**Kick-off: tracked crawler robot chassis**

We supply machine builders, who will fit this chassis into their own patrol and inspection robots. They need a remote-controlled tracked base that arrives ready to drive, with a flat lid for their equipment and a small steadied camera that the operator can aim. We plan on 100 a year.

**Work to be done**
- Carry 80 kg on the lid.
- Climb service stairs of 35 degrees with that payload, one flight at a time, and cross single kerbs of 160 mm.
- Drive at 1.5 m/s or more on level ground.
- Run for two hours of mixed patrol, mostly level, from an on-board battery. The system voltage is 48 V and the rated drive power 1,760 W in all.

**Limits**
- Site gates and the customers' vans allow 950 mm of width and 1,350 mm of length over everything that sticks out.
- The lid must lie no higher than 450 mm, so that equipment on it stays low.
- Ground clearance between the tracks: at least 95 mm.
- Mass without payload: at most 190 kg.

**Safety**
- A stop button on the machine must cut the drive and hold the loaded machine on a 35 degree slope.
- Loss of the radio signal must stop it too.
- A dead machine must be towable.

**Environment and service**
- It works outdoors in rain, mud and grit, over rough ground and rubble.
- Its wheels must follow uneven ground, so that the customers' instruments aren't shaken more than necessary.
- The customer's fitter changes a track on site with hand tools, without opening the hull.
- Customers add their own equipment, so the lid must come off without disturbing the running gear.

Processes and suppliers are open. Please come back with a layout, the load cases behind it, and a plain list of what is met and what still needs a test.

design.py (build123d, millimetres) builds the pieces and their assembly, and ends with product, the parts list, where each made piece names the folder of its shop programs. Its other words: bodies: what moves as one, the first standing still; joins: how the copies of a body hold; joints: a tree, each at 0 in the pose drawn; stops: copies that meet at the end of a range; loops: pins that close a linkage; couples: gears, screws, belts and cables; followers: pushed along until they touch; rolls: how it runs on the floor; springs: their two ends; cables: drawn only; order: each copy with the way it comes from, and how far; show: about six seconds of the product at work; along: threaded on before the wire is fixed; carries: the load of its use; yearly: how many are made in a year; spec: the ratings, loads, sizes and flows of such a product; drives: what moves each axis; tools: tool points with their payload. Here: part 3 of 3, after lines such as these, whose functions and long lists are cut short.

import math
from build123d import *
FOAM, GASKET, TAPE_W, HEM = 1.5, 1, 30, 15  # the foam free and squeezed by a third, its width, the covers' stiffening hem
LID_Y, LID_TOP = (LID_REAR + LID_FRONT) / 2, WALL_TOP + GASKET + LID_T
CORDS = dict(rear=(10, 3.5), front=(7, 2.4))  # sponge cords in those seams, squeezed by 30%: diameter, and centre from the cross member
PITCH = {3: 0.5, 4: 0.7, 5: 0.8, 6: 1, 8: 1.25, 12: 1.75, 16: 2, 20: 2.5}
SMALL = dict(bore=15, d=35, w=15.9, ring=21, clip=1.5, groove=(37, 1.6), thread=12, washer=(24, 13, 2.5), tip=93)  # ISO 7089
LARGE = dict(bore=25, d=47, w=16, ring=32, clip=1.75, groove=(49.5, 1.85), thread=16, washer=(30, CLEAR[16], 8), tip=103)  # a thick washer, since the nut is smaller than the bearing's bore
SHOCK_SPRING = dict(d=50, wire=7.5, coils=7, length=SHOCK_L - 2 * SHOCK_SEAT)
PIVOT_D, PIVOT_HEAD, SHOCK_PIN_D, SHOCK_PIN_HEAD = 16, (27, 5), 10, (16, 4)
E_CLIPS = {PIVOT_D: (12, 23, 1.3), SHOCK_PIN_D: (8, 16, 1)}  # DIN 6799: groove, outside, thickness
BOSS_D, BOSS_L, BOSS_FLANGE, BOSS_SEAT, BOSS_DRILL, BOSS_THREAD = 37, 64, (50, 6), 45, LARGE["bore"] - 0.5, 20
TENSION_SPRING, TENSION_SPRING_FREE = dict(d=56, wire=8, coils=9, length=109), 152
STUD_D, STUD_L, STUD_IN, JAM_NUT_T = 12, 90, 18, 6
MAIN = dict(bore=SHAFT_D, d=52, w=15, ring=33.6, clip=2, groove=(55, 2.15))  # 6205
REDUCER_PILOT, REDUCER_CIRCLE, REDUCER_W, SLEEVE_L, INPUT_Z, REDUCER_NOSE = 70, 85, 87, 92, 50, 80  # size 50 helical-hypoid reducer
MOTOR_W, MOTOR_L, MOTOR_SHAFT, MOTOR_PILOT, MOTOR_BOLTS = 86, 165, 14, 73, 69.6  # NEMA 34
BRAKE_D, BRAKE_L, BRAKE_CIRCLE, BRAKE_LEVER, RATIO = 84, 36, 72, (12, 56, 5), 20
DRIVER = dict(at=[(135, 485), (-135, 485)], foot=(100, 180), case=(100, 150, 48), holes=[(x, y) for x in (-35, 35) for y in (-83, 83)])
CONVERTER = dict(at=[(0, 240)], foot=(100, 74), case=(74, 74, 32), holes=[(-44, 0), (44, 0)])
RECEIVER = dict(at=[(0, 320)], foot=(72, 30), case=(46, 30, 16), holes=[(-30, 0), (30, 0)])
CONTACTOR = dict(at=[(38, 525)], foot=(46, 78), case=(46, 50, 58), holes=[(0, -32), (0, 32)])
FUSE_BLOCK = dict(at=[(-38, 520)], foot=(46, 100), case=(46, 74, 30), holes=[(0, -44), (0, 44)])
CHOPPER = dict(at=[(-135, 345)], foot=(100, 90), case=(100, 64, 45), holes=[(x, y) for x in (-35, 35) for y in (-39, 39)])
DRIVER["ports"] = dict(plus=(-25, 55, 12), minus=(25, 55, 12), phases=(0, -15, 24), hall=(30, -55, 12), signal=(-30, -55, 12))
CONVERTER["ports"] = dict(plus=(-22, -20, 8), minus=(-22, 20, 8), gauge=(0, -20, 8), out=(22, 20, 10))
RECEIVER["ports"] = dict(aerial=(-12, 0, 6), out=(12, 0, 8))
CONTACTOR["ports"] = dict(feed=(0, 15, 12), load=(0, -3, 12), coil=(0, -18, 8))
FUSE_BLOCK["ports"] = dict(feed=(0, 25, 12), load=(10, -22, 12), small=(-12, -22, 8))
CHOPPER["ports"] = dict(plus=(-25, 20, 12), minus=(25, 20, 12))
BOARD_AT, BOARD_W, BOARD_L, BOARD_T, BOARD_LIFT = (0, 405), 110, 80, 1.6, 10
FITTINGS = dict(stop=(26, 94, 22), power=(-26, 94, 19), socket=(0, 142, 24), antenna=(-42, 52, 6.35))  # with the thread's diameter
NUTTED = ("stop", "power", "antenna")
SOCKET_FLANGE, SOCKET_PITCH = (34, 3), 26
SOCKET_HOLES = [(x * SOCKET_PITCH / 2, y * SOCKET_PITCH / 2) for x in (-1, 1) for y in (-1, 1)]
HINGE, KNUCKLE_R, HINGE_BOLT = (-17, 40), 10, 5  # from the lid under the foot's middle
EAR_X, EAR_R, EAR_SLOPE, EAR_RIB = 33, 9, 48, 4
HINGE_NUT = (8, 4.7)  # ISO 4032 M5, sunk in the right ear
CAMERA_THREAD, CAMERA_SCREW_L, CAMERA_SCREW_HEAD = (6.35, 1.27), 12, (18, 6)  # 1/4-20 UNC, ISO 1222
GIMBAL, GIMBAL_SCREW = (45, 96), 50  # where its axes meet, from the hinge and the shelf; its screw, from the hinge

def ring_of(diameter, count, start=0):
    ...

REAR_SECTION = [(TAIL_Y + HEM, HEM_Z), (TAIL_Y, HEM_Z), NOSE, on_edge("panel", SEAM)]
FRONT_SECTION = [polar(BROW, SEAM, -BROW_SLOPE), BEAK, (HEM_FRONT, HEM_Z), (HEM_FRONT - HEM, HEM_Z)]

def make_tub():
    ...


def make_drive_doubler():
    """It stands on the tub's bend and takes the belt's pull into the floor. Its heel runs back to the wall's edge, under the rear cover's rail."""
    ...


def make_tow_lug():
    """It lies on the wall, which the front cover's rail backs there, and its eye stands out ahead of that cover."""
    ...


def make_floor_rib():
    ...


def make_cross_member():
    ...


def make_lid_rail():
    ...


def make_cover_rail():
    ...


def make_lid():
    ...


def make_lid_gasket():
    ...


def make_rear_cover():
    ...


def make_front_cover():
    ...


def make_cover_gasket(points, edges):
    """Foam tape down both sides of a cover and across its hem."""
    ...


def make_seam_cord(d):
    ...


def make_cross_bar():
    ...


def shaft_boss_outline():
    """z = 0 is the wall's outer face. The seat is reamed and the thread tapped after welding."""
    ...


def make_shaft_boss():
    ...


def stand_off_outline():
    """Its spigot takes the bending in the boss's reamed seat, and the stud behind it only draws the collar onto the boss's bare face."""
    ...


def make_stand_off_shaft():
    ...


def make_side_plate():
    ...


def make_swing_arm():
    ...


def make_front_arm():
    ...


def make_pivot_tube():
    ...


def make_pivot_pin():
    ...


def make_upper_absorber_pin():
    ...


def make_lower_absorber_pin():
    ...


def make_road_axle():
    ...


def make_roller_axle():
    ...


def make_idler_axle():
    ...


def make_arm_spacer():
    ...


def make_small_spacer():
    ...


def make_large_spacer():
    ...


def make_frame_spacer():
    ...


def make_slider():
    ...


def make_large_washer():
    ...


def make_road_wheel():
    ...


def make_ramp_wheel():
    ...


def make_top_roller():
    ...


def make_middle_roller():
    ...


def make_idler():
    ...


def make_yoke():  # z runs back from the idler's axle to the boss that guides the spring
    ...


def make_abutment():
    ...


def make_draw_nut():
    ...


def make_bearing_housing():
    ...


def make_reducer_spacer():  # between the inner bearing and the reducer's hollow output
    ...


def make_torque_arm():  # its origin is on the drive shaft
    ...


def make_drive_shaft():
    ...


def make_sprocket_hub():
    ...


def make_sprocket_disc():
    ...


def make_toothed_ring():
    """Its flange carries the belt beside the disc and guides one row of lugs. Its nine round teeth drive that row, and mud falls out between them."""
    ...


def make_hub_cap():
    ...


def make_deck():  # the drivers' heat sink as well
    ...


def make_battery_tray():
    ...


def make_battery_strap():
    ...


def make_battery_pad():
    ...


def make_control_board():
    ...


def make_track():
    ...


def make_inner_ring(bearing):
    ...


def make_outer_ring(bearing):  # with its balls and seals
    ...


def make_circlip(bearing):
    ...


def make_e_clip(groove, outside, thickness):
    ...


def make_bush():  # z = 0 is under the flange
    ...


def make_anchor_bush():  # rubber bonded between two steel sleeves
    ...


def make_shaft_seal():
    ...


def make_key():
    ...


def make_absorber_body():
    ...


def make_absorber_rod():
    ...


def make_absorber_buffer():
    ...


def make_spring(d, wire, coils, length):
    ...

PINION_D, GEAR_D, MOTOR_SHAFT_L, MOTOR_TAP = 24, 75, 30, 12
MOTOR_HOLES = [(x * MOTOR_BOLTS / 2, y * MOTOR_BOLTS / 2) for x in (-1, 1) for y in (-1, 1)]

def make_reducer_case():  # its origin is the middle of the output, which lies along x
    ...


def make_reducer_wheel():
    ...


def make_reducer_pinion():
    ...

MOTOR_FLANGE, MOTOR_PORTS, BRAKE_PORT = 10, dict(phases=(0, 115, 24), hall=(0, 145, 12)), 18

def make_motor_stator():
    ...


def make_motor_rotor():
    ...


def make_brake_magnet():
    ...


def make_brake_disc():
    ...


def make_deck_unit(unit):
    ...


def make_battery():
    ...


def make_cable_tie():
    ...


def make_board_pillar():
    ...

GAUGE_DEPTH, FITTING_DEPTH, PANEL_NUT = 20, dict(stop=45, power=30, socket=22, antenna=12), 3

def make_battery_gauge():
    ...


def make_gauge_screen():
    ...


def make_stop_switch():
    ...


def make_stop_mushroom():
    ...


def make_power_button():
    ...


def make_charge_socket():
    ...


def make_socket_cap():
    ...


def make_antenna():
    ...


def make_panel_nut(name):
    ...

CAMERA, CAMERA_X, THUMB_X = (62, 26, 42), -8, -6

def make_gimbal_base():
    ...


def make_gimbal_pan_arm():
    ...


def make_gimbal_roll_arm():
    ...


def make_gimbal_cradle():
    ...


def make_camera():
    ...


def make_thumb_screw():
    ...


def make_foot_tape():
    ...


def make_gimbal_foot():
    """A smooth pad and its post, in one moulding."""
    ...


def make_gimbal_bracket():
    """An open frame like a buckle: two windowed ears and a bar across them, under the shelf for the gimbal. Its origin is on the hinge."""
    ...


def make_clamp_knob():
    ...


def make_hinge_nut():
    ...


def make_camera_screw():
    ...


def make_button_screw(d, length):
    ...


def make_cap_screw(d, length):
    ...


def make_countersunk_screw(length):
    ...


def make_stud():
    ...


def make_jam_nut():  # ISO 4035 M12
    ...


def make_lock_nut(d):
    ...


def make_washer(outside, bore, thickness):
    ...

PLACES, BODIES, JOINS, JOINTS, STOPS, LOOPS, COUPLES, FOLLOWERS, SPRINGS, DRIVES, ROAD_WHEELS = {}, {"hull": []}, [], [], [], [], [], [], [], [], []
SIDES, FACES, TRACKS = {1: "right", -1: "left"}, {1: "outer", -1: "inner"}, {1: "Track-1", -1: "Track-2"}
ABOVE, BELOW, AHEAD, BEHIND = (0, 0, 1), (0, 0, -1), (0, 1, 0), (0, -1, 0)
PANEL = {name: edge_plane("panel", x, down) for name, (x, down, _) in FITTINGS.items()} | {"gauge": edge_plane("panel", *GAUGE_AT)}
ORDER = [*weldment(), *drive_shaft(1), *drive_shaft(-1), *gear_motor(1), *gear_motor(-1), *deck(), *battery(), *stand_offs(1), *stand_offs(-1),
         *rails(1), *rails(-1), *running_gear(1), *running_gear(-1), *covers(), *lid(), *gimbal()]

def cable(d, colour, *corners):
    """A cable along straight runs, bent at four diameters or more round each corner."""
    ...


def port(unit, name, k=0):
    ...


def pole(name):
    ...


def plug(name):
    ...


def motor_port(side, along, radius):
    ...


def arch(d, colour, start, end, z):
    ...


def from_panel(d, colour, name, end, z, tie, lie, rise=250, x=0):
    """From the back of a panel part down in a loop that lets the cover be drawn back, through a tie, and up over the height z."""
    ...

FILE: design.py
def harness():
    cables = [arch(7, "red", pole("plus"), port(FUSE_BLOCK, "feed"), 320), arch(7, "red", port(FUSE_BLOCK, "load"), port(CONTACTOR, "feed"), 225)]
    for k, (side, name) in enumerate(SIDES.items()):
        cables += [
            arch(7, "red", port(CONTACTOR, "load"), port(DRIVER, "plus", k), 236 + 10 * k),
            arch(7, "black", pole("minus"), port(DRIVER, "minus", k), 320 + 12 * k),
            arch(11, "black", port(DRIVER, "phases", k), motor_port(side, MOTOR_PORTS["phases"][1], MOTOR_W / 2), 340),
            arch(6, "grey", port(DRIVER, "hall", k), motor_port(side, MOTOR_PORTS["hall"][1], MOTOR_W / 2), 315),
            arch(5, "grey", plug(f"{name}_driver"), port(DRIVER, "signal", k), 205),
            arch(4, "black", plug(f"{name}_brake"), motor_port(side, MOTOR_L + BRAKE_PORT, BRAKE_D / 2), 302),
        ]
    return cables + [
        arch(6, "red", port(CHOPPER, "plus"), port(DRIVER, "plus", 1), 212),
        arch(6, "black", port(CHOPPER, "minus"), port(DRIVER, "minus", 1), 212),
        arch(4, "black", plug("coil"), port(CONTACTOR, "coil"), 212),
        arch(3, "grey", port(RECEIVER, "out"), plug("receiver"), 175),
        arch(4, "black", port(CONVERTER, "out"), plug("supply"), 190),
        arch(3, "black", port(CONVERTER, "minus"), port(DRIVER, "minus", 1), 222),
        from_panel(3, "red", "power", port(FUSE_BLOCK, "small"), 272, -1, (-2.4, -2), rise=270, x=-4),
        from_panel(3, "red", "power", port(CONVERTER, "plus"), 210, -1, (1.8, 2), x=4),
        from_panel(4, "black", "stop", plug("stop"), 256, -1, (1.6, -2), rise=280),
        from_panel(3, "black", "antenna", port(RECEIVER, "aerial"), 240, -1, (-1.8, 2), rise=255),
        from_panel(3, "black", "gauge", port(CONVERTER, "gauge"), 220, 1, (0, 3.2)),
        from_panel(6, "black", "socket", pole("charge"), 355, 1, (0, -1.6), rise=465),
        cable(1.2, "black", *[PANEL["socket"].from_local_coords(p) for p in ((-3, 0, 21), (-24, 0, 21), (-42, -4, 12), (-30, -22, 4), (*SOCKET_HOLES[0], SOCKET_FLANGE[1] + 0.6))]),  # the cap's lanyard
    ]


def copies(piece, shape):
    return [place * shape for place in PLACES[piece]]


if __name__ == "__main__":
    assembly = Compound(children=[
        *copies("Tub", make_tub()),  # Tub
        *copies("Floor rib", make_floor_rib()),  # Floor rib
        *copies("Drive doubler", make_drive_doubler()),  # Drive doubler
        *copies("Shaft boss", make_shaft_boss()),  # Shaft boss
        *copies("Cross member", make_cross_member()),  # Cross member
        *copies("Tow lug", make_tow_lug()),  # Tow lug
        *copies("Reducer case", make_reducer_case()),  # Reducer case
        *copies("Reducer pinion", make_reducer_pinion()),  # Reducer pinion
        *copies("Reducer wheel", make_reducer_wheel()),  # Reducer wheel
        *copies("Motor stator", make_motor_stator()),  # Motor stator
        *copies("Motor rotor", make_motor_rotor()),  # Motor rotor
        *copies("Screw M6x20", make_cap_screw(6, 20)),  # Screw M6x20
        *copies("Brake magnet", make_brake_magnet()),  # Brake magnet
        *copies("Brake disc", make_brake_disc()),  # Brake disc
        *copies("Screw M4x45", make_cap_screw(4, 45)),  # Screw M4x45
        *copies("Reducer spacer", make_reducer_spacer()),  # Reducer spacer
        *copies("Drive shaft", make_drive_shaft()),  # Drive shaft
        *copies("Bearing housing", make_bearing_housing()),  # Bearing housing
        *copies("Main bearing inner", make_inner_ring(MAIN)),  # Main bearing inner
        *copies("Main bearing outer", make_outer_ring(MAIN)),  # Main bearing outer
        *copies("Main circlip", make_circlip(MAIN)),  # Main circlip
        *copies("Shaft seal", make_shaft_seal()),  # Shaft seal
        *copies("Key", make_key()),  # Key
        *copies("Torque arm", make_torque_arm()),  # Torque arm
        *copies("Anchor bush", make_anchor_bush()),  # Anchor bush
        *copies("Button screw M8x50", make_button_screw(8, 50)),  # Button screw M8x50
        *copies("Lock nut M8", make_lock_nut(8)),  # Lock nut M8
        *copies("Deck", make_deck()),  # Deck
        *copies("Motor driver", make_deck_unit(DRIVER)),  # Motor driver
        *copies("Converter", make_deck_unit(CONVERTER)),  # Converter
        *copies("Receiver", make_deck_unit(RECEIVER)),  # Receiver
        *copies("Contactor", make_deck_unit(CONTACTOR)),  # Contactor
        *copies("Fuse block", make_deck_unit(FUSE_BLOCK)),  # Fuse block
        *copies("Brake chopper", make_deck_unit(CHOPPER)),  # Brake chopper
        *copies("Cable tie", make_cable_tie()),  # Cable tie
        *copies("Screw M4x8", make_cap_screw(4, 8)),  # Screw M4x8
        *copies("Board pillar", make_board_pillar()),  # Board pillar

        *copies("Control board", make_control_board()),  # Control board
        *copies("Screw M3x6", make_cap_screw(3, 6)),  # Screw M3x6
        *copies("Button screw M6x12", make_button_screw(6, 12)),  # Button screw M6x12
        *copies("Battery tray", make_battery_tray()),  # Battery tray
        *copies("Battery pad", make_battery_pad()),  # Battery pad
        *copies("Battery strap", make_battery_strap()),  # Battery strap
        *copies("Battery", make_battery()),  # Battery
        *copies("Cross bar", make_cross_bar()),  # Cross bar
        *copies("Stand-off shaft", make_stand_off_shaft()),  # Stand-off shaft
        *copies("Lid rail", make_lid_rail()),  # Lid rail
        *copies("Cover rail", make_cover_rail()),  # Cover rail
        *copies("Button screw M5x10", make_button_screw(5, 10)),  # Button screw M5x10
        *copies("Sprocket hub", make_sprocket_hub()),  # Sprocket hub
        *copies("Toothed ring", make_toothed_ring()),  # Toothed ring
        *copies("Sprocket disc", make_sprocket_disc()),  # Sprocket disc
        *copies("Button screw M8x25", make_button_screw(8, 25)),  # Button screw M8x25
        *copies("Button screw M6x45", make_button_screw(6, 45)),  # Button screw M6x45
        *copies("Button screw M8x20", make_button_screw(8, 20)),  # Button screw M8x20
        *copies("Hub cap", make_hub_cap()),  # Hub cap
        *copies("Countersunk screw M8x25", make_countersunk_screw(25)),  # Countersunk screw M8x25
        *copies("Top roller", make_top_roller()),  # Top roller
        *copies("Large bearing outer", make_outer_ring(LARGE)),  # Large bearing outer
        *copies("Large bearing inner", make_inner_ring(LARGE)),  # Large bearing inner
        *copies("Large circlip", make_circlip(LARGE)),  # Large circlip
        *copies("Large spacer", make_large_spacer()),  # Large spacer
        *copies("Side plate", make_side_plate()),  # Side plate
        *copies("Yoke", make_yoke()),  # Yoke
        *copies("Stud", make_stud()),  # Stud
        *copies("Jam nut", make_jam_nut()),  # Jam nut
        *copies("Draw nut", make_draw_nut()),  # Draw nut
        *copies("Abutment", make_abutment()),  # Abutment
        *copies("Bush", make_bush()),  # Bush
        *copies("Tension spring", make_spring(**TENSION_SPRING)),  # Tension spring
        *copies("Idler axle", make_idler_axle()),  # Idler axle
        *copies("Roller axle", make_roller_axle()),  # Roller axle
        *copies("Slider", make_slider()),  # Slider
        *copies("Idler", make_idler()),  # Idler
        *copies("Large washer", make_large_washer()),  # Large washer
        *copies("Lock nut M16", make_lock_nut(16)),  # Lock nut M16
        *copies("Small spacer", make_small_spacer()),  # Small spacer
        *copies("Middle roller", make_middle_roller()),  # Middle roller
        *copies("Small bearing outer", make_outer_ring(SMALL)),  # Small bearing outer
        *copies("Small bearing inner", make_inner_ring(SMALL)),  # Small bearing inner
        *copies("Small circlip", make_circlip(SMALL)),  # Small circlip
        *copies("Small washer", make_washer(*SMALL["washer"])),  # Small washer
        *copies("Lock nut M12", make_lock_nut(12)),  # Lock nut M12
        *copies("Frame spacer", make_frame_spacer()),  # Frame spacer
        *copies("Swing arm", make_swing_arm()),  # Swing arm
        *copies("Pivot tube", make_pivot_tube()),  # Pivot tube
        *copies("Road axle", make_road_axle()),  # Road axle
        *copies("Absorber body", make_absorber_body()),  # Absorber body
        *copies("Absorber rod", make_absorber_rod()),  # Absorber rod
        *copies("Absorber spring", make_spring(**SHOCK_SPRING)),  # Absorber spring
        *copies("Absorber buffer", make_absorber_buffer()),  # Absorber buffer
        *copies("Lower absorber pin", make_lower_absorber_pin()),  # Lower absorber pin
        *copies("E-clip 8", make_e_clip(*E_CLIPS[SHOCK_PIN_D])),  # E-clip 8
        *copies("Arm spacer", make_arm_spacer()),  # Arm spacer
        *copies("Road wheel", make_road_wheel()),  # Road wheel
        *copies("Pivot pin", make_pivot_pin()),  # Pivot pin
        *copies("E-clip 12", make_e_clip(*E_CLIPS[PIVOT_D])),  # E-clip 12
        *copies("Upper absorber pin", make_upper_absorber_pin()),  # Upper absorber pin
        *copies("Front arm", make_front_arm()),  # Front arm
        *copies("Ramp wheel", make_ramp_wheel()),  # Ramp wheel
        *copies("Track", make_track()),  # Track
        *copies("Rear cover", make_rear_cover()),  # Rear cover
        *copies("Rear gasket", make_cover_gasket(REAR_SECTION, ("panel", "tail"))),  # Rear gasket
        *copies("Front gasket", make_cover_gasket(FRONT_SECTION, ("chin",))),  # Front gasket
        *copies("Rear cord", make_seam_cord(CORDS["rear"][0])),  # Rear cord
        *copies("Front cord", make_seam_cord(CORDS["front"][0])),  # Front cord
        *copies("Battery gauge", make_battery_gauge()),  # Battery gauge
        *copies("Gauge screen", make_gauge_screen()),  # Gauge screen
        *copies("Stop switch", make_stop_switch()),  # Stop switch
        *copies("Stop mushroom", make_stop_mushroom()),  # Stop mushroom
        *copies("Power button", make_power_button()),  # Power button
        *copies("Charge socket", make_charge_socket()),  # Charge socket
        *copies("Antenna", make_antenna()),  # Antenna
        *copies("Stop nut", make_panel_nut("stop")),  # Stop nut
        *copies("Power nut", make_panel_nut("power")),  # Power nut
        *copies("Button screw M3x10", make_button_screw(3, 10)),  # Button screw M3x10
        *copies("Lock nut M3", make_lock_nut(3)),  # Lock nut M3
        *copies("Antenna nut", make_panel_nut("antenna")),  # Antenna nut
        *copies("Socket cap", make_socket_cap()),  # Socket cap
        *copies("Front cover", make_front_cover()),  # Front cover
        *copies("Lid", make_lid()),  # Lid
        *copies("Gimbal foot", make_gimbal_foot()),  # Gimbal foot
        *copies("Foot tape", make_foot_tape()),  # Foot tape
        *copies("Lid gasket", make_lid_gasket()),  # Lid gasket
        *copies("Gimbal base", make_gimbal_base()),  # Gimbal base
        *copies("Gimbal pan arm", make_gimbal_pan_arm()),  # Gimbal pan arm
        *copies("Gimbal roll arm", make_gimbal_roll_arm()),  # Gimbal roll arm
        *copies("Gimbal cradle", make_gimbal_cradle()),  # Gimbal cradle
        *copies("Camera screw", make_camera_screw()),  # Camera screw
        *copies("Camera", make_camera()),  # Camera
        *copies("Thumb screw", make_thumb_screw()),  # Thumb screw
        *copies("Gimbal bracket", make_gimbal_bracket()),  # Gimbal bracket
        *copies("Clamp knob", make_clamp_knob()),  # Clamp knob
        *copies("Hinge nut", make_hinge_nut()),  # Hinge nut
    ])


def made(folder, material, finish, **more):
    return {"folder": folder, "material": material, "finish": finish, **more}


def bought(name, finish, material, grams, **more):
    return {"bought": name, "finish": finish, "material": material, "grams": grams, **more}


def thread(male, d, start, end, pitch=None):
    return {"male": male, "d": d, "pitch": pitch or PITCH[d], "from": list(start), "to": list(end)}


def both(joint, value):
    return {f"{side} {joint}": value for side in SIDES.values()}


def panel_thread(name, male):
    d = FITTINGS[name][2]
    return [thread(male, d, (0, 0, 0), (0, 0, -10 if male else PANEL_NUT), 1 if d > 10 else 0.706)]


def bearing_pieces(size, name, grams):
    return {f"{size} bearing inner": bought(name, "steel", "bearing steel 100Cr6", 0.3 * grams), f"{size} bearing outer": bought(name, "steel", "bearing steel 100Cr6", 0.7 * grams)}


S235, S355, C45, CRMO, ALU = "mild steel S235", "structural steel S355", "steel C45", "alloy steel 42CrMo4", "aluminium 6061-T6"
GLOSS, SATIN, ZINC, BLACKENED = "#14171f paint", "#1e1e20 paint", "zinc steel", "blackened steel"  # on made pieces the last is zinc with a black passivation
SPONGE = "foam"  # closed-cell EPDM; gaskets, cords and pads are drawn at their free thickness
REDUCER = "helical-hypoid gear reducer size 50, 20:1, 130 N m, hollow output 25, NEMA 34 input 14"
MOTOR = "brushless motor 48 V 880 W 3000 rpm with Hall sensors and winding thermistor, NEMA 34, shaft 14 at both ends"
BRAKE = "spring-applied brake 12 V 12 W 5 N m with latching hand release"
ABSORBER = "coil-over oil shock absorber 145 x 37 with rubber buffer and through sleeves 10 x 67.6 and 10 x 51.6, spring 60 N/mm preloaded to 900 N (rear), 520 N (middle) or 1300 N (front)"
GIMBAL_UNIT = "three-axis camera gimbal with brushless motors, inertial sensor, its own 3.7 V cell and its own radio remote control"
MOUNT_UNIT = "moulded stick-on tilt mount for an action camera, with four-lobed foot, acrylic adhesive tape and M5 clamp knob"
GAUGE_UNIT, STOP_UNIT, SOCKET_UNIT = "battery gauge 48 V with LCD, snap-in 48 x 28", "emergency stop switch 22 mm, normally closed, 10 A", "charging socket 24 mm with square flange, 2 poles, 60 V 20 A, with cap"
CAP_THREAD = ((0, 0, 5), (0, 0, 16), 1)

product = {
    "name": "Tracked crawler robot chassis",
    "yearly": 100,
    "pieces": {
        **{name: made(name.lower().replace(" ", "_"), S235, GLOSS) for name in ("Tub", "Drive doubler", "Cross bar", "Cover rail", "Floor rib", "Cross member", "Lid", "Rear cover", "Front cover")},
        "Lid rail": made("lid_rail", S235, SATIN),
        **{name: made(name.lower().replace(" ", "_"), "aluminium 5052-H32", "aluminium") for name in ("Battery tray", "Battery strap")},
        **{name: made(name.lower().replace(" ", "_"), S355, SATIN) for name in ("Side plate", "Swing arm", "Front arm")},
        **{name: made(name.lower().replace(" ", "_"), ALU, SATIN) for name in ("Road wheel", "Ramp wheel", "Top roller", "Middle roller", "Idler", "Sprocket disc", "Bearing housing", "Yoke", "Abutment")},
        **{name: made(name.lower().replace(" ", "_"), C45, ZINC) for name in ("Large washer", "Upper absorber pin", "Lower absorber pin", "Pivot pin", "Hub cap")},
        **{name: made(name.lower().replace(" ", "_"), C45, BLACKENED) for name in ("Arm spacer", "Small spacer", "Large spacer", "Frame spacer", "Reducer spacer", "Pivot tube", "Sprocket hub", "Drive shaft", "Draw nut")},
        **{name: made(name.lower().replace(" ", "_"), CRMO, BLACKENED) for name in ("Road axle", "Roller axle", "Idler axle")},
        "Stand-off shaft": made("stand_off_shaft", CRMO, BLACKENED, threads=[thread(True, BOSS_THREAD, (0, 0, stand_off_outline()[1][1]), (0, 0, stand_off_outline()[2][1]))]),
        "Tow lug": made("tow_lug", S355, GLOSS),
        "Shaft boss": made("shaft_boss", S355, GLOSS, threads=[thread(False, BOSS_THREAD, (0, 0, shaft_boss_outline()[-1][1]), (0, 0, -BOSS_L))]),
        "Toothed ring": made("toothed_ring", ALU, "#1e1e20 anodised"),
        "Torque arm": made("torque_arm", ALU, "aluminium"),
        "Slider": made("slider", "phosphor bronze", "bronze"),
        "Deck": made("deck", ALU, "aluminium"),
        "Lid gasket": made("lid_gasket", SPONGE, "black rubber"),
        "Battery pad": made("battery_pad", SPONGE, "black rubber"),
        **{name: {"bought": f"self-adhesive EPDM foam tape {TAPE_W} x {FOAM}", "finish": "black rubber", "material": SPONGE} for name in ("Rear gasket", "Front gasket")},
        **{f"{name.capitalize()} cord": {"bought": f"EPDM foam cord {d} mm", "finish": "black rubber", "material": SPONGE} for name, (d, _) in CORDS.items()},
        "Control board": made("control_board", "FR4", "green plastic"),
        # A bought unit's material is that of its main part, and its inside is left out
        "Track": bought("endless rubber track belt 175 x 73.6 x 36 with aramid cord", "#5a524f rubber", "rubber NR", 9900),  # moulded by a track maker to this length
        "Reducer case": bought(REDUCER, "#8d99a6 paint", "aluminium A380", 2200, threads=[
            *[thread(False, 8, (x * REDUCER_W / 2, y, z), (x * (REDUCER_W / 2 - 16), y, z)) for x in (-1, 1) for y, z in ring_of(REDUCER_CIRCLE, 4, 45)],
            *[thread(False, 6, (x, REDUCER_NOSE, INPUT_Z + z), (x, REDUCER_NOSE - MOTOR_TAP, INPUT_Z + z)) for x, z in MOTOR_HOLES]]),
        "Reducer wheel": bought(REDUCER, "steel", "case-hardening steel 16MnCr5", 1400),
        "Reducer pinion": bought(REDUCER, "steel", "case-hardening steel 16MnCr5", 600),
        "Anchor bush": bought("bonded rubber bush in steel sleeves 8 x 22 x 16 / 30", ZINC, S235, 35),
        "Motor stator": bought(MOTOR, "black paint", "aluminium A380", 3300, threads=[thread(False, 4, (x, y, MOTOR_L), (x, y, MOTOR_L - 12)) for x, y in ring_of(BRAKE_CIRCLE, 3, 90)]),
        "Motor rotor": bought(MOTOR, "steel", C45, 1500),
        "Brake magnet": bought(BRAKE, ZINC, S235, 1050),
        "Brake disc": bought(BRAKE, "dark grey plastic", C45, 100),
        "Absorber body": bought(ABSORBER, SATIN, ALU, 170),
        "Absorber spring": bought(ABSORBER, "#3a3a3e paint", "spring steel", 370),
        "Absorber buffer": bought(ABSORBER, "black rubber", "rubber NR", 9),
        "Tension spring": bought(f"compression spring {TENSION_SPRING['wire']} x {TENSION_SPRING['d']} x {TENSION_SPRING_FREE}, 42 N/mm, ground ends", SATIN, "spring steel", 600),
        "Absorber rod": bought(ABSORBER, BLACKENED, C45, 160),
        **bearing_pieces("Small", "sealed double-row ball bearing 3202-2RS C3 15 x 35 x 15.9", 66),
        **bearing_pieces("Large", "sealed double-row ball bearing 3005-2RS C3 25 x 47 x 16", 110),
        "Main bearing inner": {"bought": "BEARING 6205"},
        "Main bearing outer": {"bought": "BEARING 6205"},
        **{f"{size} circlip": bought(f"circlip DIN 472 {b['d']} x {b['clip']}", "steel", "spring steel", grams, flexible=True) for size, b, grams in (("Small", SMALL, 4), ("Large", LARGE, 6), ("Main", MAIN, 8))},
        "E-clip 12": {"bought": "DIN6799 12"},
        "E-clip 8": {"bought": "DIN6799 8"},
        "Bush": bought("flanged sintered bronze bush 16 x 20 x 16, flange 24 x 2", "bronze", "sintered bronze", 14),
        "Shaft seal": bought("radial shaft seal 40 x 52 x 7", "black rubber", "rubber NBR", 10),
        "Key": bought("parallel key DIN 6885 A 8 x 7 x 50", "steel", C45, 21),
        "Stud": bought(f"stud DIN 976 M{STUD_D} x {STUD_L}, 8.8, with a nylon locking patch", ZINC, C45, 65, threads=[thread(True, STUD_D, (0, 0, 0), (0, 0, STUD_L))]),
        "Jam nut": {"bought": f"ISO4035 M{STUD_D}", "finish": ZINC},
        "Battery": bought("lithium battery pack 48 V 30 Ah with protection board, thermistor and fused charge port", "#2f5fa8 plastic", "ABS", 13000),
        "Motor driver": bought("brushless motor driver 48 V 50 A with I2t fold-back to 22 A, PWM input, motor thermistor input and 3 A ready relay", SATIN, ALU, 900),
        "Brake chopper": bought("brake chopper for a 48 V bus with its resistor, clamps at 56 V, 1 kW for 30 s", "aluminium", ALU, 700),
        "Converter": bought("DC-DC converter 48 V to 12 V 120 W", "aluminium", ALU, 300),
        "Receiver": bought("radio receiver 2.4 GHz 5 V with PPM output and failsafe", "black plastic", "ABS", 25),
        "Contactor": bought("DC contactor 60 V 100 A with timed pre-charge, coil 12 V 5 W", "dark grey plastic", "PA6-GF30", 350),
        "Fuse block": bought("fuse holder 58 V with fuses 80 A and 5 A", "black plastic", "PA6-GF30", 120),
        "Cable tie": {"bought": "cable tie 4.8 wide with a head for an M4 screw", "finish": "black plastic", "material": "PA6"},
        "Board pillar": bought("hexagon pillar M3 x 10, male and female", "brass", "brass C360", 2, threads=[thread(True, 3, (0, 0, 0), (0, 0, -5)), thread(False, 3, (0, 0, BOARD_LIFT), (0, 0, BOARD_LIFT - 7))]),
        "Battery gauge": bought(GAUGE_UNIT, "black plastic", "ABS", 20),
        "Gauge screen": bought(GAUGE_UNIT, "#d8dcd6 plastic", "acrylic", 3),
        "Stop switch": bought(STOP_UNIT, "black plastic", "PA6", 35, threads=panel_thread("stop", True)),
        "Stop mushroom": bought(STOP_UNIT, "#e0352b plastic", "PA6", 8),
        "Power button": bought("latching push switch 19 mm, 60 V 5 A", "stainless steel", "stainless steel 304", 25, threads=panel_thread("power", True)),
        "Charge socket": bought(SOCKET_UNIT, "black plastic", "PA6", 30, threads=[thread(True, 24, *CAP_THREAD)]),
        "Socket cap": bought("screw cap for a 24 mm socket", "dark grey plastic", "PA6", 8, threads=[thread(False, 24, *CAP_THREAD)]),
        "Antenna": bought("whip antenna 2.4 GHz on an SMA bulkhead jack", "black plastic", "TPE", 30, threads=panel_thread("antenna", True)),
        **{f"{name.capitalize()} nut": {"bought": f"panel nut {FITTINGS[name][2]} mm", "finish": "nickel", "material": "brass C360", "threads": panel_thread(name, False)} for name in NUTTED},
        "Gimbal base": bought(GIMBAL_UNIT, SATIN, ALU, 170, threads=[thread(False, CAMERA_THREAD[0], *[(0, GIMBAL_SCREW - GIMBAL[0], z - GIMBAL[1]) for z in (0, 10)], CAMERA_THREAD[1])]),
        "Gimbal pan arm": bought(GIMBAL_UNIT, SATIN, ALU, 70),
        "Gimbal roll arm": bought(GIMBAL_UNIT, SATIN, ALU, 60),
        "Gimbal cradle": bought(GIMBAL_UNIT, SATIN, ALU, 30, threads=[thread(False, 4, *[(CAMERA_X + THUMB_X, 0, CAMERA[2] / 2 + z) for z in (3, 0)])]),
        "Thumb screw": bought("knurled thumb screw M4 x 4", SATIN, ALU, 1.2, threads=[thread(True, 4, (0, 0, 0), (0, 0, -4))]),
        "Camera": bought("action camera with its own cell and Wi-Fi video link", "#33363a plastic", "PC", 90),
        "Foot tape": bought(MOUNT_UNIT, "dark grey plastic", "acrylic", 8),
        "Gimbal foot": bought(MOUNT_UNIT, "#26272b plastic", "PC-ABS", 70),
        "Gimbal bracket": bought(MOUNT_UNIT, "#26272b plastic", "PC-ABS", 35),
        "Clamp knob": bought(MOUNT_UNIT, "#26272b plastic", "PA6", 15, threads=[thread(True, HINGE_BOLT, (0, 0, 0), (0, 0, -2 * EAR_X))]),
        "Hinge nut": bought(MOUNT_UNIT, ZINC, S235, 1.2, threads=[thread(False, HINGE_BOLT, (0, 0, 0), (0, 0, HINGE_NUT[1]))]),
        "Camera screw": bought(f"knurled camera screw 1/4-20 x {CAMERA_SCREW_L}", BLACKENED, S235, 14, threads=[thread(True, CAMERA_THREAD[0], (0, 0, 0), (0, 0, -CAMERA_SCREW_L), CAMERA_THREAD[1])]),
        "Small washer": {"bought": f"ISO7089 M{SMALL['thread']}", "finish": ZINC},
        "Countersunk screw M8x25": {"bought": "ISO10642 M8x25"},
        **{name: {"bought": "ISO7380 " + name.split()[-1], "finish": "stainless steel"} for name in PLACES if name.startswith("Button screw")},
        **{name: {"bought": "ISO4762 " + name.split()[-1]} for name in PLACES if name.startswith("Screw")},
        **{name: {"bought": "ISO10511 " + name.split()[-1], "finish": ZINC} for name in PLACES if name.startswith("Lock nut")},
    },
    "bodies": BODIES,
    # Every screw in a tapped hole goes in with medium threadlocker, which also seals it, and so do the road axles' thin nuts. Flange sealant lies under the bearing housings,
    # and seam sealer closes the tub's two front corner notches; none of these is drawn
    "joins": JOINS,
    "joints": JOINTS,
    "stops": STOPS,
    "loops": LOOPS,
    "couples": COUPLES,
    "followers": FOLLOWERS,
    "springs": SPRINGS,
    "drives": DRIVES,
    "tools": [{"on": "Lid-1", "at": [0, LID_Y, LID_TOP], "payload_kg": 80}],
    "carries": [{"on": ["Lid-1"], "newtons": 785}],
    "rolls": {"along": list(AHEAD), "wheels": ROAD_WHEELS, "driven_by": ROAD_WHEELS[0][0]},
    # 48 V, 40 A rated and 100 A for seconds: battery, 80 A fuse, contactor, both drivers (10 mm2); each driver feeds its motor's three phases (4 mm2, 50 A peak)
    #   and reads its Hall sensors and winding thermistor by a 7-core cable. A driver gives more than 22 A only for as long as its I2t sum allows, and drops
    #   its ready contact if the winding reaches 120 C or it trips. The brake chopper on the drivers' bus (4 mm2) burns what a full battery can't take on a descent.
    #   The charging socket goes to the battery's own charge port (10 A).
    # 48 V, 5 A: the small fuse and the power button feed the converter, which passes that voltage on to the gauge.
    # 12 V, 10 A from the converter: the control board, which switches the contactor's coil (0.4 A) and both brakes (1 A each).
    #   The stop button's closed contact feeds those three: pressing it drops the contactor and applies the brakes.
    #   The brakes' feed also runs through both drivers' ready contacts, so both brakes apply when either driver lets go.
    #   The two-pole leads can't be mixed up at the board: the supply ends in a JST VH plug, the stop button in a Micro-Fit 3.0, the coil in a MicroClasp, the brakes in JST XH.
    # 5 V, 0.5 A on the board: its controller and the receiver, which has the antenna on a coaxial cable. A 6-core cable gives each driver speed and direction,
    #   and brings back its tacho and ready contact. The controller's program, which mixes throttle and steering and stops on loss of signal, is no part of this design.
    # Gimbal and camera run from their own cells, wired inside them; the gimbal is aimed by its own remote control.
    # A cable of several cores is drawn as one, without its plugs
    "cables": harness(),
    "order": ORDER,
    "show": [
        {"move": {**both("track", 160), "pan": 60}, "seconds": 1.2},
        {"move": {**both("track", 240), **both("arm 3", 18), "tilt": -20}, "seconds": 0.6},
        {"move": {**both("track", 400), **both("arm 3", 0), **both("arm 2", 14), "pan": 0, "bank": 15}, "seconds": 1},
        {"move": {**both("track", 560), **both("arm 2", 0), **both("arm 1", 14), "pan": -60, "bank": -15}, "seconds": 1},
        {"move": {**both("track", 640), **both("arm 1", 0), "pan": -120, "bank": 0, "tilt": 35}, "seconds": 0.8},
        {"move": {**both("track", 400), "pan": 0, "tilt": 0}, "seconds": 1.6},
    ],
    "spec": {"size": [820, 1215, None], "grams": 165000, "volts": 48, "watts": 1760, "run_hours": 2},
}
